**Background**

Chemistry and teaching laboratories need a bench vacuum source for drying, distilling and degassing, and for backing high-vacuum pumps. They want a two-stage, oil-sealed rotary vane vacuum pump, complete with its electric motor, that one person can carry between benches. Our factory is a machine shop that finishes its own iron and steel and buys in cast and moulded blanks. We will build 5,000 a year.

**Goals**

- Displace at least 1.8 L/s at rated speed.
- Reach an ultimate partial pressure of 0.1 Pa.
- Pump the water vapour from drying work without it gathering in the oil.
- Keep oil out of the vacuum line if the power fails while the line is evacuated.
- Hold back oil mist at the exhaust. If the user neglects this, pressure inside the pump must stay below 0.3 bar above atmosphere.
- Let a technician change the vanes with hand tools while the motor stays in place.

**Constraints**

- Envelope without the free mains cord: 550 mm long, 180 mm wide, 270 mm high.
- Mass: 20 kg at most, with somewhere to hold it.
- Supply: 220 V, 50 Hz, single phase, from a 10 A earthed socket to GB 1002.
- Duty: continuous running in rooms from 5 to 40 °C, with starts at the cold end.
- Vacuum line: wire-reinforced hose, 25 mm bore and 33 mm outside, pushed on and clipped.
- Resistance from the plug's earth pin to any metal housing: 0.2 ohm at most.
- Works cost: 1,600 yuan at most.
- Our machines place a bore to within 0.02 mm, no better. Three fitters assemble the whole year's output.

---

**What the brief asks of the pump**

A four-pole motor on 50 Hz turns at about 1,400 rpm, or 23.3 turns a second. So 1.8 L/s needs 77 cm³ a turn. The mechanical cases are:
- full motor torque through the shaft
- the atmosphere pressing on one side of a rotor
- a start in oil at 5 °C
- four times the whole weight hanging from one grip.

**Drive and layout**

1. **Motor in line, direct drive.** A belt would allow a quieter 500 rpm, but then 1.8 L/s needs 216 cm³ a turn. The motor is 147 mm across and the oil case 120 mm, so side by side they take 267 mm against the 180 allowed. With the motor above the case roof the height passes 330 mm. In line, the set is 497 mm long.

2. **A bought flange motor, frame 71 B14, 0.37 kW.** It gives 370 W / 146.6 rad/s = 2.5 N·m. I choose capacitor start, with 2.5 times rated torque (6.3 N·m), because a motor with only a running capacitor starts weakly and the oil is stiff when cold. At the start the 14 mm shaft end carries 16 × 6,300 / (π × 14³) = 12 MPa, far below yield even if the keyway triples it. It must be ordered to turn clockwise seen from the fan, as the ports need.

3. **One aluminium bracket between motor and pump.** Its 38 mm pump register and 70 mm motor register are bored in one set-up, and a rubber spider takes up the remaining error. Bracket and oil case are die-cast A380. The same walls in grey iron would weigh about 2.7 times as much and, by a rough weight count, take the pump past 20 kg. Two side windows, 63 × 96 mm, let tools in to the coupling and the flange screws. Left open, they would also let fingers and loose cord reach the turning coupling, so a 2 mm laminate cover, 71 × 116 mm, is screwed over each. Laminate needs no earth. The pair adds a little to the cost and to the fitters' time.

**The two stages**

4. **Bore 60, rotor 47.97, offset 6, first stage 54 long.** With both vanes level, the room below the shaft is 1,771 mm² of bore, less 904 of rotor and 32 of vane: 835 mm². Times 54 mm that is 45 cm³. Two rooms a turn give 90 cm³, or 2.1 L/s. The second stage has the same section but is 20 mm long, so both share boring and honing tools, which serves the cost aim.

5. **The sealing line is set with a foil, not machined.** Rotor and bore must nearly touch at the top, within about 0.025 mm. Dowelled plates would add up several bore positions, each good to only 0.02 mm. Instead each stator has clearance round its screws. The fitter lays it on a 0.025 mm foil over the rotor, screws it to the centre plate and later pulls the foil out through the valve port.

6. **Grey iron stators and plates, 42CrMo4 rotors.** Iron holds a ground, oil-sealed face. The rotors are nitrided and ground, and run in plain bores. One atmosphere on the first rotor gives 0.101 × 48 × 54 = 262 N. Half of that on the shorter bearing is 131 / (20 × 12) = 0.55 MPa.

7. **Two phenolic laminate vanes a stage, in one through slot.** Each strokes 12 mm and keeps 16 of its 28 mm in the slot at full reach. Springs between the vanes change length by only 1.4 mm a turn. The vanes are 0.14 and 0.07 mm shorter than their stages because hot, damp laminate grows more than iron.

8. **The bath feeds the bearings.** Air dissolved in this oil would spoil the 0.1 Pa. Recesses beside the first rotor's bearings let it escape to the outlet side. The shaft seal has bath oil behind it, not vacuum.

**Oil, vapour and a power cut**

9. **The cartridge lies in the oil.** The valve deck is 31 mm above the shaft, and the middle of the sight glass is 7 mm above the leaves. The fill is 0.65 L. Seven fins a side carry the heat away.

10. **Metered air for water vapour.** Opening a knob admits air to the second stage during compression, so vapour leaves before it condenses. A 1.2 mm hole passes at most 1.13 mm² × 0.2 L/s per mm² = 0.23 L/s, about a tenth of the displacement. A sprung ball stops it flowing back.

11. **A float in the inlet.** A solenoid valve would need wiring and money. A hollow 16 mm ball weighs 0.9 g and displaces 1.9 g of oil, so rising oil lifts it 6.3 mm onto a rubber seat. The atmosphere then holds it with 13 N.

12. **A mist filter that can lift.** A knitted-wire cartridge sits on the exhaust port under a spring. Clogged, it should lift at about 0.13 bar and pass the whole flow below 0.2 bar; both are estimates.

**Hose, grip and earth**

13. The nickel-plated steel inlet is 25.4 mm across with three 27 mm barbs. The glass-filled nylon handle stands on the bracket, between the motor and the pump, and must carry 4 × 18 kg × 9.81 = 706 N, the fourfold weight that IEC 61010-1 asks of a carrying handle. Steel sleeves take its screws' preload. The motor's spigot and screw seats are masked from paint, so they earth the bracket.

**Making 5,000 a year**

- Bracket, oil case: die cast, milled, tapped, painted. Draft on all walls; the case's fins run along the pull.
- Stators, plates: cast with 2 mm stock, milled, bored, ground; stators honed.
- Rotors: turned, milled, nitrided, ground. The slot runs right through.
- Vanes, window covers: milled from laminate and drilled.
- Leaves, stops, baffle, label plates: stamped. Springs: coiled.
- Inlet pipe, ballast parts, glass ring, hubs: turned.
- Handle, exhaust housing, fill plug, float cage: injection moulded, with thick sections cored out.
- Cap, spider: moulded nitrile. Gaskets: die cut.
- Bought: motor with switch and capacitor, cord, gland, clip, seals, glass, filter, inlet screen, circlip, balls, feet, key, screw plugs, fasteners.

**Order of assembly**

1. Plug the centre plate's cross passage. Fit each rotor with its vanes and springs, set each stator on its foil and screw it down.
2. Add drive and end plates, draw the four tie bolts, remove the foils, check that the shaft turns freely and press in the seal.
3. Fit leaves, stops and baffle, and drop the ballast's check spring and ball into the end plate.
4. Fit the feet, then bolt the cartridge to the bracket.
5. Fit hubs and spider, clip the cord to the bracket, bolt on the motor and screw the covers over the bracket's windows.
6. Wire the cord, earth first, and close the terminal box.
7. Fit glass and drain plug to the case and screw it on over its gasket.
8. Add inlet, ballast valve, exhaust, plates, handle, fill plug and inlet cap.
9. Test earth and insulation, fill, check rotation, run in.

**Check against the brief**

- Displacement 1.8 L/s: met, 2.1 L/s.
- 0.1 Pa: to be tested; the estimate is 0.06 Pa with the ballast shut.
- Water vapour: to be tested.
- No oil in the line: to be tested. The float is no isolating valve, and an open ballast knob still vents the vessel, so one that must stay evacuated needs a valve in its line. The float also narrows the inlet; the speed left at low pressure has to be measured.
- Oil mist, and below 0.3 bar with a neglected filter: both to be tested.
- Vanes with the motor in place: met, after the oil is drained and inlet pipe, ballast valve and case are off. The tie bolts come out too, so the foils must set the gaps again, with the valve leaves off.
- Envelope: met, 497 × about 155 (over the cord's loop) × 243 mm, within 550 × 180 × 270.
- Mass: met, about 18 kg against 20. The model loads the handle with only 180 N, so its strength is to be tested at 706 N before release; if it fails, the grip needs thicker walls.
- Supply: 4.2 A running, met. The start draws about 21 A briefly; to be tested on a 10 A socket.
- Continuous duty and cold start: to be tested. Near 5 °C the thinner VG 68 oil is needed.
- Hose: met, with about 4 mm left between the hose, stretched over the barbs, and the exhaust housing for the clip. Thick-walled rubber hose doesn't fit.
- Earth, 0.2 ohm: to be tested.
- Bores placed to 0.02 mm: met, because the foil sets the sealing gap.
- Three fitters: about 1.2 hours a pump; to be tested.
- Cost: not costed; parts and labour must be added up against the 1,600 yuan before release. The shared stage section, foil setting, float and standard motor serve it.

One weak spot remains: the bracket has no floor. The coupling turns 88 mm above the bench, but when the pump is lifted, fingers can reach it from below; on the bench they can get in through the 60 mm gap between the rails. A plate screwed under the tower, with its ends turned up across that gap, must close both ways in before release, and isn't in the model yet. The instruction plate, still drawn blank, must also say to unplug the pump before lifting it.

design.py (build123d, millimetres) builds the pieces and their assembly, and ends with product, the parts list, where each made piece names the folder of its shop programs. Its other words: bodies: what moves as one, the first standing still; joins: how the copies of a body hold; joints: a tree, each at 0 in the pose drawn; holds_by: the pair that keeps a setting, or hand, or load; loose: taken away before the rest moves; stops: copies that meet at the end of a range; followers: pushed along until they touch; springs: their two ends; order: each copy with the way it comes from, and how far; show: about six seconds of the product at work; limbs: a latch, tab or flap that bends as part of its piece; yearly: how many are made in a year; spec: the ratings, loads, sizes and flows of such a product; harnesses: wires and cables with their ends, holds and runs, cut to length; fills: oil, gas, sand, potting or vacuum in a vessel, not drawn. Part 1 of 3:

FILE: design.py
"""Two-stage oil-sealed rotary vane vacuum pump: 2 L/s, driven directly by a 0.37 kW motor."""
from functools import cache
from math import cos, radians, sin, sqrt, tan

from build123d import *


# The shaft runs along x and turns clockwise, seen from the fan. The bracket's pump face is x = 0.
AXIS_Z = 108
CLOSE_M4, CLOSE_M5, CLOSE_M6, CLEAR_M3, CLEAR_M4, CLEAR_M5, CLEAR_M6 = 4.3, 5.3, 6.4, 3.4, 4.5, 5.5, 6.6  # ISO 273
WASHER_M6_T, WASHER_M4_T, LEAD_IN = 1.6, 0.8, 0.5

# Bracket and rails
BRACKET_L, BRACKET_W, BRACKET_TOP, BRACKET_WALL = 77, 123, 190, 4
BRACKET_DRAFT, CORE_DRAFT = 0.5, 0.75
FOOT_H, FOOT_SEAT, FOOT_X, RAIL_Y = 12, 3.4, (-58, 168), 45.5
RAIL_FRONT, RAIL_BACK, RAIL_TOP, RAIL_NOSE, RAIL_GAP, POCKET_FLOOR = -69, 179, 32, 19, 60, 16
WINDOW_X, WINDOW_Z, WINDOW_L, WINDOW_H = 38.5, 116, 63, 96
COVER_L, COVER_H, COVER_T, COVER_PITCH = 71, 116, 2, 106  # keeps fingers and cord off the coupling; two M3 screws each
FACE_BOTTOM = 54  # lower edge of the milled pump face
MOTOR_SPIGOT, MOTOR_PCD, MOTOR_FLANGE = 70, 85, 105  # IEC 60072, frame 71, B14
PUMP_SPIGOT, PUMP_SPIGOT_L, PUMP_PCD, PUMP_THREAD_L = 38, 17, 48, 9
PUMP_SEAT_X, MOTOR_SEAT_X = 4.5, 73  # screw seats in the coupling room

# Handle
HANDLE_X, HANDLE_L, HANDLE_W, HANDLE_H, HANDLE_POST, HANDLE_BAR, HANDLE_FLOOR = 59, 114, 16.5, 42, 17, 11, 4
SLEEVE_D = 8  # steel sleeves carry the screws' preload
HANDLE_PITCH = HANDLE_L - HANDLE_POST
HANDLE_SCREWS = [(HANDLE_X, s * HANDLE_PITCH / 2) for s in (-1, 1)]

# Rating plate, and the instruction plate on the oil case
TAG_X, TAG_W, TAG_L, TAG_T, TAG_HOLE, STUD_D = 27, 46, 92, 0.5, 2.2, 2
TAG_STUDS = [(s * (TAG_W / 2 - 3.5), t * (TAG_L / 2 - 6)) for s in (-1, 1) for t in (-1, 1)]
NOTICE, NOTICE_L, NOTICE_W = (-99, 17), 34, 26

# Oil case
GASKET_T, GASKET_GAP = 1, 0.8
CASE_PAD_D = 10  # pads round the screws bear on the bracket and set the gasket's squeeze
CASE_Z, CASE_L, CASE_W, CASE_H, CASE_ROOF_W = 123, 166, 98, 129, 89
CASE_WALL, CASE_ROOF, CASE_END, JOINT_STOCK = 3, 6.5, 4, 0.5
FINS, FIN_PITCH, FIN_ROOT_T, FIN_ROOT_R, FIN_END_T, FIN_END_W = 7, 15.5, 4.6, 1.5, 1.6, 112
FLANGE_W, FLANGE_H, FLANGE_T, LIP_W, LIP_T = 120, 134, 8, 105, 3
CASE_SCREW_PITCH, CASE_SCREW_RISE = 107, 118
CASE_SCREWS = [(s * CASE_SCREW_PITCH / 2, t * CASE_SCREW_RISE / 2) for s in (-1, 1) for t in (-1, 1)]
GLASS_Z, GLASS_VIEW = 146.5, 28
GLASS_THREAD, GLASS_PITCH, GLASS_THREAD_L, GLASS_SEAT, GLASS_D, GLASS_T = 36, 1.5, 9.75, 12, 34, 3
SLIP_T = 1  # the ring turns on a slip washer, so that it doesn't drag the seal
RING_D, RING_RIM, RING_L = 39, 1.2, 6.4
DRAIN_Z, DRAIN_THREAD = 69.5, 10  # DIN 910 M10x1
DRAIN_WASHER_D, DRAIN_WASHER_T, DRAIN_SPOT, DRAIN_SPOT_DEPTH = 18, 1.5, 19, 0.3

# Ports in the case's roof, as (x, y), and the levels of their spot faces
INLET, EXHAUST, BALLAST, FILLER = (-28, 18), (-60, -15), (-123, -24), (-137, 25)
INLET_FACE, EXHAUST_FACE, BALLAST_FACE, FILLER_FACE = 184.6, 186.2, 183.7, 185.3
WASHER_T, WASHER_GAP = 2, 1.6  # rubber washers, free and squeezed
COLLAR_T, COLLAR_GAP = 4, 3.2  # thicker where a pipe stands on the cartridge: the roof may lie 0.4 high or low
INLET_D, INLET_TOP = 25.4, 235
BARBS, BARB_D, BARB_PITCH = 3, 27, 7  # for a wire-reinforced vacuum hose 25 x 33 and its clip
INLET_BORE, INLET_THROAT, INLET_THREAD, INLET_THREAD_L, INLET_HEX, INLET_HEX_H = 20, 15, 20, 10, 32, 5
CLIP_DEPTH, CLIP_T, CLIP_GROOVE, CLIP_SLOT = 2.5, 1, 23, 1.1  # DIN 472, 22 x 1
SCREEN_MESH, SCREEN_T, THROAT_TOP = 15, 1.5, 3
# Against suck-back: a hollow ball lies open in the inlet; rising oil, or a rush of air, lifts it onto a rubber seat.
FLOAT_D, FLOAT_ROOM, FLOAT_DEPTH, FLOAT_SEAT, CAGE_FIN, CAGE_FLOOR = 16, 22, 31, 13, 1.8, 3
CAP_H, CAP_WALL = 24, 1.2
EXHAUST_D, EXHAUST_H, SPOUT_D, SPOUT_H, EXHAUST_PITCH = 49, 38, 23, 18, 38
EXHAUST_WALL, EXHAUST_PORT, EXHAUST_SLEEVE, OIL_RETURN = 2, 20, 5.5, 2.5
# Gas passes the filter from inside at 1.5 m/s; a clogged one lifts off the port at about 0.13 bar.
FILTER_D, FILTER_H, FILTER_LIFT, FILTER_SPRING_D, FILTER_WIRE, FILTER_SPRING_FREE = 28, 22, 1.5, 26, 1.5, 17.5
FILLER_HEX, FILLER_RIM, FILLER_H, FILLER_THREAD, FILLER_THREAD_L = 19, 25, 13, 18, 8
KNOB_D, KNOB_H, BALLAST_HEX, BALLAST_HEX_H, BALLAST_NECK, BALLAST_TOP = 17.5, 9.5, 19, 6, 16, 198.5
KEEPER_D, KEEPER_DEPTH, KNOB_TURNS = 3, 8, 2  # two screws in the collar stop the open knob
BALLAST_STEM, BALLAST_THREAD, BALLAST_BORE, BALLAST_SEAT, BALLAST_FOOT = 13.5, 10, 3, 28, 11
BALLAST_RELIEF, BALLAST_GLAND, BALLAST_GLAND_DEPTH = 8.6, 11, 2.5  # for an O-ring 8.5 x 1.5
GLAND_D, GLAND_DEPTH, NEEDLE_D, NEEDLE_NUT_DEPTH, NEEDLE_THREAD, NEEDLE_RING = 10, 14, 8, 24, (-21.5, -15), 7.5
BALL_D, CHECK_SPRING_D, CHECK_WIRE, CHECK_SPRING_FREE = 6, 4.7, 0.4, 11
CHECK_ROOM, CHECK_ROOM_DEPTH, CHECK_POCKET, CHECK_DEPTH = 7, 17, 5, 26  # the pocket guides the spring and stops the ball

# Pump cartridge, in its own section: u across, v up from the shaft
# The first stage traps two rooms of about 45 cm3 a turn: 2 L/s at 1400 rpm.
# The sealing gap is set, not machined: each stator is laid on a foil of 0.025 over its rotor and screwed to the
# centre plate. The outer plates settle on the journals, the tie bolts are drawn, and the foils leave by the valve ports.
BORE, OFFSET, SEAL_GAP = 60, 6, 0.015
ROTOR_D = BORE - 2 * OFFSET - 2 * SEAL_GAP
PLATE_T, FIRST_L, CENTRE_T, SECOND_L = 14, 54, 28, 20
BLOCK_R, DECK_W, CAST_STOCK = 37, 66, 2
DECK, INLET_DECK, DECK_STEP = 31, 35, 25  # the valves lie low, well under the oil
JOURNAL, JOURNAL_PLAY, FIRST_END_PLAY, SECOND_END_PLAY, SPIGOT_PLAY = 20, 0.02, 0.06, 0.04, 0.04
SEAL_ID, SEAL_OD, SEAL_W, SEAL_DEPTH, SEAL_CONE, CONE_ANGLE = 17, 30, 7, 7.5, 3, 20  # DIN 3760
SEAL_ROOM, SEAL_ROOM_DEPTH, SEAL_WAY, SEAL_WAY_R = 26, 9.5, 2.5, 12.5
SEAL_WAYS = [(-SEAL_WAY_R, 0), (0, SEAL_WAY_R)]
SHAFT_D, KEY_W, KEY_L, KEY_DEPTH, KEYWAY_R = 14, 5, 16, 3, 9.3  # DIN 6885
JOURNAL_END_X, SHAFT_END_X, KEY_X = 6, 41, 30
FORK_L, FORK_W, STUB_L, TONGUE_W, TONGUE_L, TAIL_L, SLOT_RUNOUT = 18.5, 6, 9, 5.94, 4.5, 13, 0.2
OIL_GROOVE_D, OIL_GROOVE_W, OIL_GROOVE_AT = 23, 6, 11.5  # fork and tongue turn in it, between two whole journals
VANE_T, VANE_H, POCKET_D, POCKET_DEPTH, SPRING_PITCH = 6, 28, 3.5, 12, 36
VANE_PLAY, LONG_VANE_L, SHORT_VANE_L = 0.06, FIRST_L - 0.14, SECOND_L - 0.07  # hot, damp laminate outgrows the iron
SPRING_D, SPRING_WIRE, SPRING_FREE = 3.2, 0.5, 35  # 8 N: more than the exhaust pressure lifts a short vane with
TIE_BOLTS = [(-35, 12), (35, 12), (27, -33), (-27, -33)]
STATOR_SCREWS = [(-36, -12), (36, -12)]
HEAD_ROOM, FIRST_GRIP, SECOND_GRIP, STATOR_THREAD_L = 8, 33, 13, 9
GROOVE_ID, GROOVE_OD, GROOVE_DEPTH = 57, 63.8, 1.9  # for an O-ring 57 x 2.5
TRANSFER_U, TRANSFER_V, TRANSFER_D, TRANSFER_DEPTH, OUTLET_DEPTH, INTAKE_DEPTH = 20, 20, 10, 17, 26, 6
CROSS_V, CROSS_MOUTH, CROSS_SPOT, CROSS_SPOT_DEPTH, CROSS_THREAD_L, CROSS_DEPTH = 22, 32.5, 11, 9, 11, 54
VALVE_U, VALVE_D, VALVE_DEPTH, VALVE_SCREWS, VALVE_THREAD_L, RELIEF_AT = -13, 8, 16, (17, 26), 6.5, 10
PORT_SEAT_D, PORT_SEAT_DEPTH, PORT_THREAD_L, PORT_DEPTH = 22, 3.5, 13, 32
BALLAST_PORT, BALLAST_WAY, OIL_WAY, OIL_JET, JET_D = (-26.6, -14), 3.5, 3, (-23, -19), 0.8
DEGAS_D, DEGAS_DEPTH, DEGAS_W, DEGAS_REACH, DRIVE_DRAIN, CENTRE_DRAIN = 24, 1.5, 3, 25.5, 165, 135
LEAF_FROM, LEAF_TO, LEAF_W, LEAF_T, LEAF_CORNER = -20, 32, 14, 0.2, 4
LEAF_PRELOAD, LEAF_BEND_R = 2, 10  # degrees that the free leaf is bent toward its seat, and the radius
STOP_T, STOP_KNEE, STOP_L, STOP_ANGLE = 1.5, 8, 26, 6
BAFFLE_X, BAFFLE_L, BAFFLE_T, BAFFLE_R, BAFFLE_WEB, BAFFLE_H, BAFFLE_TO = -114, 68, 1, 1.5, 10, 24, -34

# Coupling
HUB_D, HUB_BOSS_D, HUB_BOSS_L, HUB_L, HUB_X = 40, 28, 19, 24, 18  # each hub is pushed home to its shaft's shoulder
JAW_H, JAW_GAP, ARM_W, SPIDER_RING = 10, 11, 10, 22
JAW = [(ARM_W / 2, 21), (ARM_W / 2, 11), (11, ARM_W / 2), (21, ARM_W / 2), (21, 21)]
SHAFT_ANGLE = 45

# Motor, measured from its flange
FRAME_D, FRAME_FIN_D, FRAME_FINS, FRAME_FROM, FRAME_TO, PAD_V, PAD_W = 123, 140, 28, 30, 155, 64, 66
COWL_D, COWL_R, MOTOR_L = 147, 52, 243
BOX_AT, BOX_L, BOX_W, BOX_TOP, BASE_L, BASE_TOP, SWITCH_AT, SWITCH_TOP = 61, 55, 60, 103, 63, 74, 68, 116
BOX_SCREW_V, BOX_SCREW_AT, ENTRY_L, ENTRY_H, ENTRY_T, GRIP_V, BUTTON_L, BUTTON_W = 77, 40, 35, 26, 1.5, 86, 12, 22
CAPACITOR_U, CAPACITOR_V, CAPACITOR_AT, CAPACITOR_L = 56, 70, 42.5, 85
MOTOR_SHAFT_L, MOTOR_SHOULDER, MOTOR_KEY_AT, FAN_AT = 30, 17, -14, 208

# Inside the terminal box, measured from the motor's pad under the button
# The base carries gland, switch and terminal strip, so the cover lifts off with no wire on it.
BOX_WALL, BOX_PLAY, BOX_POST, REAR_SCREW_Y, BRIDGE_W, BRIDGE_H = 2, 0.2, 7, 24.5, 18, 8
POLE_PITCH, POLE_L, POLE_H, POLE_BORE, POLE_BORE_Z, FERRULE_L = 8, 16.5, 13, 2.8, 3.4, 6
POLES_X, PLUNGER, BUTTON_TRAVEL = 14.5, 5, 4  # the switch's poles lie toward the fan, the strip's toward the pump
LEADS, LEAD_PITCH, GROMMET_HOLE, GROMMET_BORE, GROMMET_D, GROMMET_GRIP, GROMMET_LIP = (0, -20), 2.4, 10, 7, 14, 1.5, 2
LEAD_ROOM, LEAD_ROOM_DEPTH, DUCT_X, DUCT_Z, DUCT_W, DUCT_H, DUCT_END = 15, 7, -8, 5, 7, 4, 39
EARTH, EARTH_BOSS, EARTH_THREAD_L, LUG_L, LUG_T, LUG_BARREL, LOCK_WASHER_T = (6, 22), 2.5, 9, 11, 0.8, 3.4, 0.9

# Mains cord
CORD_D, GRIP_THREAD, GRIP_THREAD_L, GRIP_HEX, GRIP_H = 6.5, 12, 8, 15, 15  # gland M12 x 1.5, EN 62444
GRIP_Y, JACKET_Y = -44, -19  # where the gland's seal grips the cord, and where the jacket ends in the box
P_CLIP_Y, P_CLIP_Z, P_CLIP_W, P_CLIP_T, P_CLIP_LINER, P_CLIP_REACH, P_CLIP_TAIL = 0, 183, 9, 0.6, 1.2, 12, 4.5
COIL, COIL_R, COIL_PITCH, PLUG_L, PLUG_H = (215, 250), 40, 25, 40, 30  # the cord's free end lies coiled behind the pump

# Places that follow from the sizes
DECK_Z, INLET_Z = AXIS_Z + DECK, AXIS_Z + INLET_DECK
FIRST_X = -PLATE_T - FIRST_L
CENTRE_X = FIRST_X - CENTRE_T
SECOND_X = CENTRE_X - SECOND_L
END_X = SECOND_X - PLATE_T
VALVES_X = (FIRST_X + RELIEF_AT, SECOND_X + SECOND_L / 2)
CASE_END_X, CASE_HEAD_X = -GASKET_GAP - CASE_L, -GASKET_GAP - FLANGE_T - WASHER_M6_T
DRAIN_X = CASE_END_X + DRAIN_SPOT_DEPTH - DRAIN_WASHER_T
NOTICE_Z = CASE_Z + CASE_H / 2 + (NOTICE[0] + GASKET_GAP) * tan(radians(CORE_DRAFT))
SEAT_Z = INLET_TOP - CLIP_DEPTH - CLIP_T - SCREEN_T - COLLAR_T
CAGE_Z = INLET_TOP - FLOAT_DEPTH + CAGE_FLOOR
FLOAT_Z = CAGE_Z + FLOAT_D / 2
FLOAT_LIFT = SEAT_Z - sqrt(FLOAT_D**2 - FLOAT_SEAT**2) / 2 - FLOAT_Z
BALL_Z = DECK_Z - BALLAST_FOOT - sqrt(BALL_D**2 - BALLAST_BORE**2) / 2
BALL_LIFT = BALL_Z - sqrt(BALL_D**2 - CHECK_POCKET**2) / 2 - (DECK_Z - CHECK_ROOM_DEPTH)
CHECK_SPRING_L = BALL_Z - sqrt(BALL_D**2 - (CHECK_SPRING_D - 2 * CHECK_WIRE) ** 2) / 2 - (DECK_Z - CHECK_DEPTH)
GLASS, DRAIN = (0, GLASS_Z - CASE_Z), (0, DRAIN_Z - CASE_Z)
EXHAUST_SCREWS = [(EXHAUST[0] + s * EXHAUST_PITCH / 2, EXHAUST[1]) for s in (-1, 1)]
OIL_RETURNS = [(EXHAUST[0], EXHAUST[1] + s * EXHAUST_PITCH / 2) for s in (-1, 1)]
EXHAUST_Z = EXHAUST_FACE + GASKET_GAP
EXHAUST_TOP, FILTER_TOP, FILTER_SPRING_L = EXHAUST_Z + EXHAUST_H, EXHAUST_Z + FILTER_H, EXHAUST_H - EXHAUST_WALL - FILTER_H
FEET = [(x, y) for x in FOOT_X for y in (-RAIL_Y, RAIL_Y)]
ENTRY_Y, PLUG = -BOX_W / 2 - ENTRY_T, (COIL[0] - PLUG_L / 2, COIL[1] + COIL_R)
BACK_FACE = Plane((BRACKET_L, 0, BRACKET_TOP), x_dir=(0, 0, -1), z_dir=(1, 0, 0)).rotated((0, -BRACKET_DRAFT, 0))  # x runs down it
P_CLIP = BACK_FACE * Pos(BRACKET_TOP - P_CLIP_Z, P_CLIP_Y)
P_CLIP_SCREW, P_CLIP_AXIS = P_CLIP * Pos(P_CLIP_REACH, 0), P_CLIP_T + P_CLIP_LINER + CORD_D / 2
COVER_SCREWS = [(0, s * COVER_PITCH / 2) for s in (-1, 1)]
SIDE_Y = BRACKET_W / 2 - (WINDOW_Z - FOOT_H) * tan(radians(BRACKET_DRAFT))  # the bracket's side, at the window's middle
WINDOW_COVERS = [Pos(WINDOW_X, 0, WINDOW_Z) * Rot(Z=a) * Pos(0, -SIDE_Y) * Rot(X=90 - BRACKET_DRAFT) for a in (0, 180)]

UP = (Align.CENTER, Align.CENTER, Align.MIN)
DOWN = (Align.CENTER, Align.CENTER, Align.MAX)
FAR_FACE = Plane.XY.rotated((0, 180, 0))  # of a plate or stator: the one away from the motor


def vane_root(angle):
    """From the shaft's axis to the root of a vane that points at this angle and touches the bore."""
    a = radians(angle)
    return sqrt((BORE - VANE_T) ** 2 / 4 - (OFFSET * cos(a)) ** 2) - OFFSET * sin(a) + VANE_T / 2 - VANE_H


VANE_SPRING_L = vane_root(SHAFT_ANGLE) + vane_root(SHAFT_ANGLE + 180) + 2 * POCKET_DEPTH


def turned(*profile):
    """A profile of (radius, z) revolved about z."""
    with BuildPart() as body:
        with BuildSketch(Plane.XZ):
            Polygon(*profile, align=None)
        revolve(axis=Axis.Z)
    return body.part


def holes(plane, places, *steps):
    """Stepped holes, each step a (diameter, depth), sunk into the piece from a plane."""
    tops = [0] + [depth for _, depth in steps]
    walls = [(d / 2, -z) for top, (d, depth) in zip(tops, steps) for z in (top, depth)]
    with Locations(plane), Locations(*places):
        add(turned((0, 0), *walls, (0, -tops[-1])), mode=Mode.SUBTRACT)


def lead_in(plane, place, d):
    """The chamfer at the mouth of a bore: an O-ring enters over it, or a shaft's corner radius lies in it."""
    with Locations(plane), Locations(place):
        add(turned((0, 0), (d / 2 + LEAD_IN, 0), (d / 2 - 1, -LEAD_IN - 1), (0, -LEAD_IN - 1)), mode=Mode.SUBTRACT)


def bolt_circle(d):
    return [(d / 2 * cos(radians(a)), d / 2 * sin(radians(a))) for a in range(45, 360, 90)]


def section(x, z=AXIS_Z):
    """The plane across the shaft at x."""
    return Plane((x, 0, z), x_dir=(0, 1, 0), z_dir=(1, 0, 0))


def from_above(v):
    """The level v of a piece that is built along the shaft; places on it are (along, across)."""
    return Plane((0, v, 0), x_dir=(0, 0, 1), z_dir=(0, 1, 0))


# ---------------------------------------------------------------- bracket, handle, oil case

def bracket_room():
    """The hollow of tower and rails, open below"""
    with BuildPart() as room:
        with BuildSketch(Plane.XY.offset(FOOT_H)), Locations((sum(FOOT_X) / 2, 0)), GridLocations(0, 2 * RAIL_Y, 1, 2):
            RectangleRounded(195, 23, 3)
        extrude(amount=RAIL_TOP - BRACKET_WALL - FOOT_H, taper=2.5)
        fillet(edges().group_by(Axis.Z)[-1], 1.5)
        with BuildSketch(Plane.XY.offset(FOOT_H)), Locations((BRACKET_L / 2, 0)):
            RectangleRounded(BRACKET_L - 2 * BRACKET_WALL, BRACKET_W - 6, 4)
        extrude(amount=BRACKET_TOP - BRACKET_WALL - FOOT_H, taper=CORE_DRAFT)
        fillet(edges().group_by(Axis.Z)[-1], 1)
        with Locations((-3, 0, FACE_BOTTOM)), GridLocations(0, CASE_SCREW_PITCH, 1, 2):
            Cone(11, 12.3, BRACKET_TOP - FACE_BOTTOM, align=UP, mode=Mode.SUBTRACT)  # ribs for the case screws
        with Locations(*[(x, y, BRACKET_TOP) for x, y in HANDLE_SCREWS]):
            Cone(9.2, 9.7, 9, align=DOWN, mode=Mode.SUBTRACT)
        with BuildSketch(section(0, FOOT_H)):  # the gap between the rails runs under the tower
            Trapezoid(RAIL_GAP + 1, RAIL_TOP - FOOT_H, 88, align=(Align.CENTER, Align.MIN))
        extrude(amount=2 * RAIL_BACK, both=True)
    return room.part


def bracket_openings():
    """Windows and cored bores, by the side that they open to."""
    with BuildPart() as window:
        with BuildSketch():
            RectangleRounded(WINDOW_L, WINDOW_H, 4)
        extrude(amount=18, taper=2.5)
    near = Location((WINDOW_X, -BRACKET_W / 2, WINDOW_Z), (-90, 0, 0)) * window.part
    cored = lambda d: turned((0, -5), (d / 2 - 1.2, -5), (d / 2 - 0.3, 5), (0, 5))
    return {"-Y": near, "+Y": near.mirror(Plane.XZ),
            "-X": section(3).reverse() * cored(PUMP_SPIGOT), "+X": section(BRACKET_L - 3) * cored(MOTOR_SPIGOT)}


def bracket_casting():
    lean = (BRACKET_TOP - FOOT_H) * tan(radians(BRACKET_DRAFT))
    stock, toe = 0.3, FOOT_H + 1.5
    with BuildPart() as casting:
        with BuildSketch(Plane.XZ):  # rails
            Polygon((RAIL_FRONT, FOOT_H), (RAIL_BACK, FOOT_H), (RAIL_BACK - 0.2, toe), (RAIL_BACK - RAIL_NOSE, RAIL_TOP),
                    (RAIL_FRONT + RAIL_NOSE, RAIL_TOP), (RAIL_FRONT + 0.2, toe), align=None)
        extrude(amount=BRACKET_W, both=True)
        with BuildSketch(Plane.XZ):  # tower
            Polygon((-stock - lean, FOOT_H), (BRACKET_L + lean, FOOT_H), (BRACKET_L, BRACKET_TOP), (-stock, BRACKET_TOP), align=None)
            fillet(vertices().group_by(Axis.Y)[-1].sort_by(Axis.X)[-1], 1.5)
        extrude(amount=BRACKET_W, both=True)
        with BuildSketch(section(0, FOOT_H)):
            Trapezoid(BRACKET_W, BRACKET_TOP, 90 - BRACKET_DRAFT, align=(Align.CENTER, Align.MIN))
        extrude(amount=2 * RAIL_BACK, both=True, mode=Mode.INTERSECT)
        with BuildSketch(Plane.XY.offset(POCKET_FLOOR)), Locations((RAIL_FRONT, 0), (RAIL_BACK, 0)):
            with GridLocations(0, 2 * RAIL_Y, 1, 2):
                RectangleRounded(42, 20, 4)  # pockets for the foot screws
        extrude(amount=RAIL_TOP - POCKET_FLOOR, taper=-3, mode=Mode.SUBTRACT)
        add([bracket_room(), *bracket_openings().values()], mode=Mode.SUBTRACT)
    return casting.part


def make_bracket():
    with BuildPart() as bracket:
        add(bracket_casting())
        with Locations((0, 0, FACE_BOTTOM)):
            Box(5, 2 * BRACKET_W, BRACKET_TOP, align=(Align.MAX, Align.CENTER, Align.MIN), mode=Mode.SUBTRACT)
        holes(section(BRACKET_L + 2), [(0, 0)], (MOTOR_FLANGE + 2, 2), (MOTOR_SPIGOT, 12), (PUMP_SPIGOT, 90))
        holes(section(MOTOR_SEAT_X), [(0, 0)], (MOTOR_PCD + 13, 3))
        holes(section(PUMP_SEAT_X + 3), [(0, 0)], (PUMP_PCD + 12, 3))
        holes(section(BRACKET_L), bolt_circle(MOTOR_PCD), (CLEAR_M6, 8))
        holes(section(PUMP_SEAT_X), bolt_circle(PUMP_PCD), (CLOSE_M5, 8))
        holes(section(0, CASE_Z).reverse(), CASE_SCREWS, (6, 15))
        holes(Plane.XY.offset(BRACKET_TOP), HANDLE_SCREWS, (6, 15))
        holes(Plane.XY.offset(POCKET_FLOOR), FEET, (CLEAR_M5, 8))
        holes(Pos(TAG_X, 0, BRACKET_TOP), TAG_STUDS, (STUD_D, 6))
        holes(P_CLIP_SCREW, [(0, 0)], (4, 10))  # for the cord's clip
        for place in WINDOW_COVERS:
            holes(place, COVER_SCREWS, (3, 6))
    return bracket.part


def make_rating_plate():
    with BuildPart() as plate:
        with BuildSketch():
            RectangleRounded(TAG_W, TAG_L, 2)
        extrude(amount=TAG_T)
        holes(Plane.XY.offset(TAG_T), TAG_STUDS, (TAG_HOLE, TAG_T))
    return plate.part


def make_window_cover():
    with BuildPart() as cover:
        with BuildSketch():
            RectangleRounded(COVER_L, COVER_H, 4)
        extrude(amount=COVER_T)
        holes(Plane.XY.offset(COVER_T), COVER_SCREWS, (CLEAR_M3, COVER_T))
    return cover.part


def make_instruction_plate():
    with BuildPart() as plate:
        with BuildSketch():
            RectangleRounded(NOTICE_L, NOTICE_W, 2)
        extrude(amount=TAG_T)
    return plate.part


def handle_opening():
    with BuildPart() as opening:
        with BuildSketch(Plane.YZ):
            Trapezoid(HANDLE_L - 2 * HANDLE_POST, HANDLE_H - HANDLE_BAR, 89, align=(Align.CENTER, Align.MIN))
            fillet(vertices().group_by(Axis.Y)[-1], 1.5)
        extrude(amount=HANDLE_W, both=True)
        with BuildSketch():
            RectangleRounded(HANDLE_W - 5.5, HANDLE_L - 2 * HANDLE_POST - 0.6, 1.2)  # the bar is hollow below
        extrude(amount=HANDLE_H - 3, taper=0.75)
    return opening.part


def make_handle():
    with BuildPart() as handle:
        with BuildSketch():
            RectangleRounded(HANDLE_W, HANDLE_L, 3)
        extrude(amount=HANDLE_H, taper=0.6)
        fillet(edges().group_by(Axis.Z)[-1], 1)
        add(handle_opening(), mode=Mode.SUBTRACT)
        with Locations((0, 0, HANDLE_FLOOR)), GridLocations(0, HANDLE_PITCH, 1, 2):
            Cone(5.7, 6.1, HANDLE_H - HANDLE_FLOOR, align=UP, mode=Mode.SUBTRACT)
            Cone(SLEEVE_D / 2 + 0.2, SLEEVE_D / 2 + 0.1, HANDLE_FLOOR, align=DOWN, mode=Mode.SUBTRACT)
    return handle.part


def case_section(wall=0, roof=0):
    """The case's outline at its mouth, or, with a wall, that of the oil room."""
    side, top, knee = CASE_W / 2 - wall, CASE_ROOF_W / 2 - wall, (FINS - 1) * FIN_PITCH / 2
    half = [(top, wall - CASE_H / 2), (side, -knee), (side, knee), (top, CASE_H / 2 - roof)]
    with BuildSketch() as outline:
        Polygon(*half, *[(-u, v) for u, v in reversed(half)], align=None)
        rows = vertices().group_by(Axis.Y)
        fillet(rows[0] + rows[-1], 4 if wall else 3)
    return outline.sketch


def case_ears():
    with BuildSketch() as ears:
        RectangleRounded(FLANGE_W, FLANGE_H, 5)
        Rectangle(FLANGE_W, (FINS - 1) * FIN_PITCH, mode=Mode.SUBTRACT)
        Rectangle(CASE_ROOF_W - 3, FLANGE_H, mode=Mode.SUBTRACT)
    return ears.sketch


def case_room():
    with BuildPart() as room:
        extrude(case_section(CASE_WALL, CASE_ROOF), CASE_L - CASE_END, taper=CORE_DRAFT)
        fillet(edges().group_by(Axis.Z)[-1], 1.5)
        extrude(faces().sort_by(Axis.Z)[0], JOINT_STOCK)
        with Locations((*GLASS, CASE_L)):
            Cone(22, 23, GLASS_SEAT + 3, align=DOWN, mode=Mode.SUBTRACT)  # boss
        with Locations((*DRAIN, CASE_L)):
            Cone(8.5, 9, 8, align=DOWN, mode=Mode.SUBTRACT)  # boss
    return room.part


def case_casting(stock=0):
    with BuildPart() as fin:
        with BuildSketch():
            Rectangle(FLANGE_W, FIN_ROOT_T)
        with BuildSketch(Plane.XY.offset(CASE_L)):
            Rectangle(FIN_END_W, FIN_END_T)
        loft(ruled=True)
        fillet(edges().sort_by(SortBy.LENGTH)[-4:], 0.6)
    with BuildPart() as casting:
        extrude(case_section(), CASE_L, taper=CORE_DRAFT)
        with GridLocations(0, FIN_PITCH, 1, FINS):
            add(fin.part)
        fillet([e for e in edges() if e.length > CASE_L - 1 and abs(abs(e.center().X) - CASE_W / 2) < 2], FIN_ROOT_R)
        extrude(case_ears(), FLANGE_T, taper=2)
        with BuildSketch():
            Rectangle(LIP_W, FLANGE_H)
        extrude(amount=LIP_T, taper=2)
        if stock:
            extrude(faces().sort_by(Axis.Z)[0], stock)
        with Locations((0, 0, -stock)), Locations(*CASE_SCREWS):
            Cylinder(CASE_PAD_D / 2 + stock, GASKET_GAP, align=DOWN)
        add(case_room(), mode=Mode.SUBTRACT)
        with Locations((*GLASS, CASE_L)):  # cored for the sight glass
            Cone(GLASS_D / 2 - 0.7, GLASS_D / 2 - 0.1, GLASS_SEAT - 0.5, align=DOWN, mode=Mode.SUBTRACT)
            Cone(GLASS_VIEW / 2, GLASS_VIEW / 2 + 1.2, GLASS_SEAT + 3, align=DOWN, mode=Mode.SUBTRACT)
    return casting.part


def on_roof(x, y):
    return (-x - GASKET_GAP, -y)


ROOF_PORTS = [  # place, level and diameter of the spot face, hole
    (on_roof(*INLET), INLET_FACE, 36, 27), (on_roof(*EXHAUST), EXHAUST_FACE, 50, EXHAUST_PORT),
    (on_roof(*BALLAST), BALLAST_FACE, 26, 15), (on_roof(*FILLER), FILLER_FACE, 26, FILLER_THREAD)]


def make_oil_case():
    end = Plane.XY.offset(CASE_L)
    with BuildPart() as case:
        add(case_casting())
        for port, seat, face, d in ROOF_PORTS:
            holes(from_above(seat - CASE_Z + 4), [port], (face, 4), (d, 14))
        holes(from_above(EXHAUST_FACE - CASE_Z), [on_roof(*p) for p in EXHAUST_SCREWS], (4, 10))
        holes(from_above(EXHAUST_FACE - CASE_Z), [on_roof(*p) for p in OIL_RETURNS], (OIL_RETURN, 10))
        holes(Plane.XY.offset(FLANGE_T), CASE_SCREWS, (CLOSE_M6, FLANGE_T + GASKET_GAP))
        holes(end, [GLASS], (GLASS_THREAD, GLASS_THREAD_L), (GLASS_THREAD - GLASS_PITCH, GLASS_SEAT))
        holes(end, [DRAIN], (DRAIN_SPOT, DRAIN_SPOT_DEPTH), (DRAIN_THREAD, 9))
    return case.part


def make_case_gasket():
    with BuildPart() as gasket:
        with BuildSketch():
            Rectangle(LIP_W, FLANGE_H)
            add(case_ears())
            add(case_section(CASE_WALL, CASE_ROOF), mode=Mode.SUBTRACT)
            with Locations(*CASE_SCREWS):
                Circle(CASE_PAD_D / 2, mode=Mode.SUBTRACT)
        extrude(amount=GASKET_T)
    return gasket.part


def make_glass_ring():
    r, t = GLASS_VIEW / 2, GLASS_THREAD / 2
    with BuildPart() as ring:
        add(turned((r, -RING_RIM), (RING_D / 2, -RING_RIM), (RING_D / 2, 0), (t - 1, 0), (t - 1, 2), (t, 2),
                   (t, RING_L - 0.6), (t - 0.6, RING_L), (r, RING_L)))
        Box(GLASS_VIEW + 2.4, 3, 4 * RING_L, mode=Mode.SUBTRACT)  # notches for the key
    return ring.part


# ---------------------------------------------------------------- pump cartridge

def iron_casting(length, deck):
    """The section that plates and stators share, as cast: parted at half length, with stock on faces and deck."""
    with BuildPart() as casting:
        with BuildSketch(Plane.XY.offset(length / 2)):
            with Locations((0, -OFFSET)):
                Circle(BLOCK_R)
            Rectangle(DECK_W, deck + CAST_STOCK, align=(Align.CENTER, Align.MIN))
            with Locations(*TIE_BOLTS, *STATOR_SCREWS):
                Circle(6.5)
            fillet(vertices(), 3)
        extrude(amount=length / 2 + CAST_STOCK, taper=1.1)
        mirror(about=Plane.XY.offset(length / 2))
    return casting.part


def iron_block(length, deck=DECK, bolt_hole=CLOSE_M6):
    with BuildPart() as block:
        add(iron_casting(length, deck))
        with Locations((0, deck)):
            Box(100, 100, length, align=(Align.CENTER, Align.MAX, Align.MIN), mode=Mode.INTERSECT)
        holes(Plane.XY.offset(length), TIE_BOLTS, (bolt_hole, length))
    return block.part


def stator(length, valve_at, deck=DECK):
    with BuildPart() as body:
        add(iron_block(length, deck))
        holes(Plane.XY.offset(length), [(0, -OFFSET)], (BORE, length))
        holes(from_above(DECK), [(valve_at, VALVE_U)], (VALVE_D, VALVE_DEPTH))
        holes(from_above(DECK), [(valve_at, u) for u in VALVE_SCREWS], (4, VALVE_THREAD_L), (3.3, VALVE_THREAD_L + 2))
    return body.part


def make_first_stator():
    with BuildPart() as body:
        add(stator(FIRST_L, RELIEF_AT, INLET_DECK))
        with Locations((0, DECK)):
            Box(100, 100, DECK_STEP, align=(Align.CENTER, Align.MIN, Align.MIN), mode=Mode.SUBTRACT)
        holes(Plane.XY.offset(FIRST_L), STATOR_SCREWS, (HEAD_ROOM, FIRST_L - FIRST_GRIP), (CLEAR_M4, FIRST_L))
        holes(from_above(INLET_DECK), [(INLET[0] - FIRST_X, INLET[1])],
              (PORT_SEAT_D, PORT_SEAT_DEPTH), (INLET_THREAD, PORT_THREAD_L), (INLET_THREAD - 1.5, PORT_DEPTH))
        lead_in(from_above(INLET_DECK), (INLET[0] - FIRST_X, INLET[1]), PORT_SEAT_D)
        with Locations((-TRANSFER_U, TRANSFER_V)):
            Cylinder(TRANSFER_D / 2, OUTLET_DEPTH, align=UP, mode=Mode.SUBTRACT)
    return body.part


def make_second_stator():
    with BuildPart() as body:
        add(stator(SECOND_L, SECOND_L / 2))
        holes(FAR_FACE, STATOR_SCREWS, (HEAD_ROOM, SECOND_L - SECOND_GRIP), (CLEAR_M4, SECOND_L))
        holes(Plane.XY.offset(SECOND_L), [(TRANSFER_U, TRANSFER_V)], (TRANSFER_D, INTAKE_DEPTH))
    return body.part


def degassing_recess(drain_angle):
    """A bearing's oil gives up its air here before it enters the first stage; the air leaves to the outlet side."""
    with BuildPart() as recess:
        with BuildSketch():
            Circle(DEGAS_D / 2)
            with PolarLocations(DEGAS_REACH / 2, 1, drain_angle):
                SlotCenterToCenter(DEGAS_REACH, DEGAS_W)
        extrude(amount=DEGAS_DEPTH)
    return recess.part


def make_drive_plate():
    face, top = Plane.XY.offset(PLATE_T), PLATE_T + PUMP_SPIGOT_L
    with BuildPart() as plate:
        add(iron_block(PLATE_T, INLET_DECK, bolt_hole=6))
        with Locations(face):
            Cylinder((PUMP_SPIGOT - SPIGOT_PLAY) / 2, PUMP_SPIGOT_L, align=UP)
        with BuildSketch(face):
            Circle(GROOVE_OD / 2)
            Circle(GROOVE_ID / 2, mode=Mode.SUBTRACT)
        extrude(amount=-GROOVE_DEPTH, mode=Mode.SUBTRACT)
        holes(Plane.XY.offset(top), [(0, 0)], (SEAL_OD, SEAL_DEPTH), (SEAL_ROOM, SEAL_ROOM_DEPTH), (JOURNAL, top))
        chamfer(edges().group_by(Axis.Z)[-1], 0.5)
        holes(face, bolt_circle(PUMP_PCD), (5, PUMP_THREAD_L), (4.2, PUMP_THREAD_L + 1.5))
        # The bath fills bearing and seal room from the unloaded side, and their air leaves through the deck
        holes(Plane.YZ, [(0, PLATE_T / 2)], (OIL_WAY, BLOCK_R + 1))
        holes(from_above(INLET_DECK), [(PLATE_T / 2, 0)], (OIL_WAY, INLET_DECK))
        holes(Plane.XY.offset(top), SEAL_WAYS, (SEAL_WAY, top - PLATE_T / 2))
        add(degassing_recess(DRIVE_DRAIN), mode=Mode.SUBTRACT)
    return plate.part


def make_centre_plate():
    face = Plane.XY.offset(CENTRE_T)
    with BuildPart() as plate:
        add(iron_block(CENTRE_T))
        holes(face, [(0, 0)], (JOURNAL, CENTRE_T))
        lead_in(FAR_FACE, (0, 0), JOURNAL)
        add(Pos(Z=CENTRE_T - DEGAS_DEPTH) * degassing_recess(CENTRE_DRAIN), mode=Mode.SUBTRACT)
        with Locations((0, 0, OIL_GROOVE_AT)):
            Cylinder(OIL_GROOVE_D / 2, OIL_GROOVE_W, mode=Mode.SUBTRACT)
        holes(Plane.YZ, [(0, OIL_GROOVE_AT)], (OIL_WAY, BLOCK_R + 1))  # from the bath, which so presses on both ends of each rotor
        for side in (face, FAR_FACE):
            holes(side, STATOR_SCREWS, (4, STATOR_THREAD_L), (3.3, STATOR_THREAD_L + 2))
        with Locations((TRANSFER_U, TRANSFER_V, 0), (-TRANSFER_U, TRANSFER_V, CENTRE_T - TRANSFER_DEPTH)):
            Cylinder(TRANSFER_D / 2, TRANSFER_DEPTH, align=UP, mode=Mode.SUBTRACT)
        holes(Plane.YZ.offset(CROSS_MOUTH + CROSS_SPOT_DEPTH), [(CROSS_V, CENTRE_T / 2)], (CROSS_SPOT, CROSS_SPOT_DEPTH))
        holes(Plane.YZ.offset(CROSS_MOUTH), [(CROSS_V, CENTRE_T / 2)], (10, CROSS_THREAD_L), (9, CROSS_DEPTH))  # joins the stages
    return plate.part


def make_end_plate():
    face, along = Plane.XY.offset(PLATE_T), BALLAST[0] - END_X
    with BuildPart() as plate:
        add(iron_block(PLATE_T))
        holes(face, [(0, 0)], (JOURNAL, PLATE_T))  # its outer end lies open in the oil
        lead_in(face, (0, 0), JOURNAL)
        holes(from_above(DECK), [(along, BALLAST[1])], (BALLAST_GLAND, BALLAST_GLAND_DEPTH), (BALLAST_THREAD, BALLAST_FOOT + 1),
              (BALLAST_THREAD - 1, BALLAST_FOOT + 2.5), (CHECK_ROOM, CHECK_ROOM_DEPTH), (CHECK_POCKET, CHECK_DEPTH))
        lead_in(from_above(DECK), (along, BALLAST[1]), BALLAST_GLAND)
        holes(from_above(DECK), [(along, BALLAST_PORT[0])], (BALLAST_WAY, DECK - BALLAST_PORT[1] + 1))  # beside ball and spring
        holes(face, [BALLAST_PORT], (BALLAST_BORE, PLATE_T / 2))
        holes(face, [OIL_JET], (JET_D, PLATE_T))
        with Locations(OIL_JET):
            Cylinder(OIL_WAY / 2, PLATE_T - 4, align=UP, mode=Mode.SUBTRACT)
    return plate.part


def rotor_profile(length, play, tail, *steps):
    """(radius, z) from the tail journal over the drum to the steps of the driven end, each a (diameter, end, lead-in)."""
    r = (JOURNAL - JOURNAL_PLAY) / 2
    points = [(r - 0.5, -tail), (r, 0.5 - tail), (r, play / 2), (ROTOR_D / 2, play / 2), (ROTOR_D / 2, length - play / 2)]
    for d, end, cone in steps:
        points += [(d / 2, points[-1][1]), (d / 2, end - cone), (d / 2 - cone * tan(radians(CONE_ANGLE)), end)]
    return points


FIRST_ROTOR = rotor_profile(FIRST_L, FIRST_END_PLAY, FORK_L, (JOURNAL - JOURNAL_PLAY, JOURNAL_END_X - FIRST_X, 1),
                            (SEAL_ID, HUB_X - FIRST_X, SEAL_CONE), (SHAFT_D, SHAFT_END_X - FIRST_X, 1))  # the shaft's end is j6
SECOND_ROTOR = rotor_profile(SECOND_L, SECOND_END_PLAY, TAIL_L, (JOURNAL - JOURNAL_PLAY, SECOND_L + STUB_L + TONGUE_L, 1))


def rotor(length, profile):
    with BuildPart() as body:
        add(turned((0, profile[0][1]), *profile, (0, profile[-1][1])))
        with Locations((0, 0, length / 2)):
            Box(BORE, VANE_T, length + 2 * SLOT_RUNOUT, mode=Mode.SUBTRACT)  # one slot takes both vanes
    return body.part


def make_first_rotor():
    with BuildPart() as body:
        add(rotor(FIRST_L, FIRST_ROTOR))
        with Locations((0, 0, -FORK_L)):
            Box(FORK_W, BORE, TONGUE_L, align=UP, mode=Mode.SUBTRACT)  # fork that drives the second rotor
        with BuildSketch(Plane.YZ.offset(SHAFT_D / 2 - KEY_DEPTH)), Locations((0, KEY_X - FIRST_X)):
            SlotOverall(KEY_L, KEY_W, rotation=90)
        extrude(amount=KEY_W, mode=Mode.SUBTRACT)
    return body.part


def make_second_rotor():
    with BuildPart() as body:
        add(rotor(SECOND_L, SECOND_ROTOR))
        with BuildSketch(Plane.XY.offset(SECOND_L + STUB_L)):
            Circle(JOURNAL)
            Rectangle(BORE, TONGUE_W, mode=Mode.SUBTRACT)
        extrude(amount=TONGUE_L, mode=Mode.SUBTRACT)
    return body.part


def vane(length, springs):
    with BuildPart() as blade:
        Box(length, VANE_T - VANE_PLAY, VANE_H - VANE_T / 2, align=UP)
        with BuildSketch(Plane.YZ), Locations((0, VANE_H - VANE_T / 2)):
            Circle(VANE_T / 2)
            Rectangle(VANE_T - VANE_PLAY, VANE_H, mode=Mode.INTERSECT)
        extrude(amount=length / 2, both=True)
        with GridLocations(SPRING_PITCH, 0, springs, 1):
            Cylinder(POCKET_D / 2, POCKET_DEPTH, align=UP, mode=Mode.SUBTRACT)
    return blade.part


def make_long_vane():
    return vane(LONG_VANE_L, 2)


def make_short_vane():
    return vane(SHORT_VANE_L, 1)


def make_vane_spring():
    return make_ring(SPRING_D - 2 * SPRING_WIRE, SPRING_D, VANE_SPRING_L)  # the coil's envelope


def make_valve_leaf():
    with BuildPart() as leaf:
        with BuildSketch(), Locations(((LEAF_FROM + LEAF_TO) / 2, 0)):
            RectangleRounded(LEAF_TO - LEAF_FROM, LEAF_W, LEAF_CORNER)
        extrude(amount=LEAF_T)
        holes(Plane.XY.offset(LEAF_T), [(u, 0) for u in VALVE_SCREWS], (CLOSE_M4, LEAF_T))
    return leaf.part


def bent_strip(t, r, width, *middle_line):
    with BuildPart() as strip:
        with BuildSketch(Plane.XZ):
            with BuildLine():
                FilletPolyline(*middle_line, radius=r + t / 2)
            trace(line_width=t)
        extrude(amount=width / 2, both=True)
    return strip.part


def make_valve_stop():
    knee = Vector(STOP_KNEE, STOP_T / 2)
    with BuildPart() as stop:
        add(bent_strip(STOP_T, STOP_T, LEAF_W, (LEAF_TO, STOP_T / 2), knee, knee + Vector(-STOP_L, 0).rotate(Axis.Z, -STOP_ANGLE)))
        holes(Plane.XY.offset(STOP_T), [(u, 0) for u in VALVE_SCREWS], (CLOSE_M4, STOP_T))
    return stop.part


BAFFLE_HOLES = [(u, BAFFLE_X + BAFFLE_L / 2 - x) for u in VALVE_SCREWS for x in VALVES_X]


def make_baffle():
    low, high = BAFFLE_T / 2, BAFFLE_H + BAFFLE_T / 2
    with BuildPart() as baffle:
        add(bent_strip(BAFFLE_T, BAFFLE_R, BAFFLE_L, (LEAF_TO, low), (BAFFLE_WEB, low), (BAFFLE_WEB, high), (BAFFLE_TO, high)))
        holes(Plane.XY.offset(BAFFLE_T), BAFFLE_HOLES, (CLEAR_M4, BAFFLE_T))
    return baffle.part


# ---------------------------------------------------------------- coupling

def make_coupling_hub():
    with BuildPart() as hub:
        add(turned((SHAFT_D / 2, 0), (HUB_BOSS_D / 2 - 0.5, 0), (HUB_BOSS_D / 2, 0.5), (HUB_BOSS_D / 2, HUB_BOSS_L),
                   (HUB_D / 2, HUB_BOSS_L), (HUB_D / 2, HUB_L), (SHAFT_D / 2, HUB_L)))
        with BuildSketch(Plane.XY.offset(HUB_L)):
            with PolarLocations(0, 2):
                Polygon(*JAW, align=None)
            Circle(HUB_D / 2, mode=Mode.INTERSECT)
        extrude(amount=JAW_H)
        Box(KEYWAY_R, KEY_W, HUB_L, align=(Align.MIN, Align.CENTER, Align.MIN), mode=Mode.SUBTRACT)
        holes(Plane.YZ.offset(HUB_BOSS_D / 2), [(0, HUB_BOSS_L / 2)], (5, 7))  # set screw over the key
    return hub.part


def make_spider():
    with BuildPart() as spider:
        with BuildSketch():
            with PolarLocations(0, 2, angular_range=180):
                Rectangle(HUB_D, ARM_W)
            Circle(HUB_D / 2 - 0.5, mode=Mode.INTERSECT)
            Circle(SPIDER_RING / 2)
            Circle(SHAFT_D / 2 + 0.5, mode=Mode.SUBTRACT)
        extrude(amount=JAW_H)
    return spider.part


# ---------------------------------------------------------------- inlet, exhaust, filler, gas ballast

INLET_L, INLET_HEX_AT = INLET_TOP - INLET_Z, INLET_FACE + COLLAR_GAP - INLET_Z
BALLAST_L, BALLAST_HEX_AT = BALLAST_TOP - DECK_Z, BALLAST_FACE + COLLAR_GAP - DECK_Z
BARB = [(BARB_D / 2, 1.3), (BARB_D / 2, 0.8), (INLET_D / 2, 0)]
NIPPLE = [(INLET_D / 2, INLET_L), *[(r, INLET_L - k * BARB_PITCH + z) for k in range(1, BARBS + 1) for r, z in BARB]]


def make_inlet_pipe():
    r, t, foot, relief = INLET_D / 2, INLET_THREAD / 2, -INLET_THREAD_L, -PORT_SEAT_DEPTH
    with BuildPart() as pipe:
        with BuildSketch(Plane.XY.offset(INLET_HEX_AT)):
            RegularPolygon(INLET_HEX / 2, 6, major_radius=False)
        extrude(amount=INLET_HEX_H)
        add(turned((0, foot), (t - 1, foot), (t, foot + 1), (t, relief), (t - 1, relief), (t - 1, 0),  # the relief holds the O-ring
                   (r, 0), *reversed(NIPPLE), (0, INLET_L)))
        holes(Plane.XY.offset(INLET_L), [(0, 0)], (FLOAT_ROOM, FLOAT_DEPTH), (INLET_BORE, INLET_L - THROAT_TOP), (INLET_THROAT, INLET_L - foot))
        lead_in(Plane.XY.offset(INLET_L), (0, 0), FLOAT_ROOM)
        with Locations((0, 0, INLET_L - CLIP_DEPTH)):
            Cylinder(CLIP_GROOVE / 2, CLIP_SLOT, align=DOWN, mode=Mode.SUBTRACT)
    return pipe.part


def make_float_cage():
    """Three fins that carry and guide the ball, with their legs along -z"""
    legs, r = SEAT_Z - CAGE_Z, FLOAT_D / 2 + 0.3
    with BuildPart() as cage:
        with BuildSketch() as star:
            with PolarLocations(FLOAT_ROOM / 2, 3, 90):
                Rectangle(FLOAT_ROOM, CAGE_FIN)
            Circle(FLOAT_ROOM / 2 + 0.04, mode=Mode.INTERSECT)
        extrude(star.sketch, CAGE_FLOOR)
        extrude(star.sketch, legs, dir=(0, 0, -1), taper=0.6)
        Cone(r + 0.2, r, legs, align=DOWN, mode=Mode.SUBTRACT)
    return cage.part

def make_inlet_cap():
    r = BARB_D / 2 - 0.4  # stretched over the barbs
    with BuildPart() as cap:
        add(turned((0, 3), (6, 3), (r - 2, 0), (r - 0.5, 0), (r, -2), (r, -CAP_H), (r + CAP_WALL + 1, -CAP_H),
                   (r + CAP_WALL, 12 - CAP_H), (r + CAP_WALL, 1.5), (6.5, 5), (0, 5)))
        fillet(edges().filter_by(GeomType.CIRCLE).filter_by_position(Axis.Z, 1, 5), 3)
    return cap.part


def exhaust_room():
    r, s, h = EXHAUST_D / 2 - EXHAUST_WALL, SPOUT_D / 2 - EXHAUST_WALL, EXHAUST_H - EXHAUST_WALL
    collar = FILTER_SPRING_D / 2 - FILTER_WIRE - 0.2  # centres the spring
    with BuildPart() as room:
        add(turned((0, 0), (r, 0), (r - 0.5, h), (collar, h), (collar - 0.2, h - 2), (s, h - 2),
                   (s - 0.3, EXHAUST_H + SPOUT_H), (0, EXHAUST_H + SPOUT_H)))
        with BuildSketch():
            with PolarLocations(EXHAUST_PITCH / 2 + 4, 2):
                SlotOverall(17, 9)  # columns round the screws
            with PolarLocations(EXHAUST_PITCH / 2 + 4, 2, 90):
                SlotOverall(17, 1)  # ribs that centre the filter
        extrude(amount=h, taper=-0.6, mode=Mode.SUBTRACT)
        with GridLocations(EXHAUST_PITCH, 0, 2, 1):
            Cone(3.2, 2.85, EXHAUST_H, align=UP)
    return room.part


def make_exhaust_housing():
    r, s = EXHAUST_D / 2, SPOUT_D / 2
    with BuildPart() as housing:
        add(turned((0, 0), (r, 0), (r - 0.5, EXHAUST_H), (s, EXHAUST_H), (s - 0.3, EXHAUST_H + SPOUT_H), (0, EXHAUST_H + SPOUT_H)))
        fillet(edges().filter_by(GeomType.CIRCLE).filter_by_position(Axis.Z, 1, 100), 0.8)
        add(exhaust_room(), mode=Mode.SUBTRACT)
    return housing.part


def make_exhaust_gasket():
    with BuildPart() as gasket:
        add(make_ring(EXHAUST_PORT, EXHAUST_D, GASKET_T))
        with PolarLocations(EXHAUST_PITCH / 2, 4):  # two for the sleeves, two for the oil that runs back
            Hole(EXHAUST_SLEEVE / 2)
    return gasket.part


def make_filter_spring():
    return make_ring(FILTER_SPRING_D - 2 * FILTER_WIRE, FILTER_SPRING_D, FILTER_SPRING_L)  # the coil's envelope


def make_fill_plug():
    t, foot = FILLER_THREAD / 2, -FILLER_THREAD_L
    with BuildPart() as plug:
        with BuildSketch():
            RegularPolygon(FILLER_HEX / 2, 6, major_radius=False)
        extrude(amount=FILLER_H, taper=1.5)
        fillet(edges().group_by(Axis.Z)[1], 5)
        fillet(edges().group_by(Axis.Z)[-1], 1.5)
        add(turned((0, foot), (t, foot), (t, 0), (FILLER_RIM / 2, 0), (FILLER_RIM / 2 - 0.2, 3), (0, 3)))
        with Locations((0, 0, foot)):
            Cone(t - 2.4, t - 2.8, FILLER_H - 2.5 - foot, align=UP, mode=Mode.SUBTRACT)
    return plug.part


def make_ballast_body():
    r, t, neck, top = BALLAST_STEM / 2, BALLAST_THREAD / 2, BALLAST_NECK / 2, BALLAST_HEX_AT + BALLAST_HEX_H
    relief = [(t, -BALLAST_GLAND_DEPTH), (BALLAST_RELIEF / 2, -BALLAST_GLAND_DEPTH), (BALLAST_RELIEF / 2, 0)]  # holds the O-ring
    with BuildPart() as body:
        with BuildSketch(Plane.XY.offset(BALLAST_HEX_AT)):
            RegularPolygon(BALLAST_HEX / 2, 6, major_radius=False)
        extrude(amount=BALLAST_HEX_H)
        add(turned((0, -BALLAST_FOOT), (t - 0.7, -BALLAST_FOOT), (t, 0.7 - BALLAST_FOOT), *relief,
                   (r, 0), (r, top), (neck, top), (neck, BALLAST_L - 0.5), (neck - 0.5, BALLAST_L), (0, BALLAST_L)))
        holes(Plane.XY.offset(BALLAST_L), [(0, 0)], (GLAND_D, GLAND_DEPTH), (NEEDLE_D, NEEDLE_NUT_DEPTH),
              (NEEDLE_D - 1, BALLAST_SEAT), (BALLAST_BORE, BALLAST_L + BALLAST_FOOT))
        lead_in(Plane.XY.offset(BALLAST_L), (0, 0), GLAND_D)
        holes(from_above(BALLAST_HEX / 2), [(BALLAST_L - KEEPER_DEPTH, 0)], (KEEPER_D, BALLAST_HEX))
    return body.part


NEEDLE = [(0.5, -BALLAST_SEAT - 1), (2.5, 1 - BALLAST_SEAT), (2.5, NEEDLE_THREAD[0]), (3.3, NEEDLE_THREAD[0]),
          (4, NEEDLE_THREAD[0] + 0.7), (4, NEEDLE_THREAD[1] + 2), (4.95, NEEDLE_THREAD[1] + 2), (4.95, 0.5),
          (KNOB_D / 2 - 0.5, 0.5), (KNOB_D / 2, 1)]  # from the body's top
NEEDLE_RING_AT, AIR_WAY, AIR_HOLE, AIR_HOLE_AT = -4, 3, 1.2, -23.5
WAIST_D, WAIST_AT, WAIST_L = 6.5, -KEEPER_DEPTH - KEEPER_D / 2 - KNOB_TURNS, KEEPER_D + KNOB_TURNS + 0.5
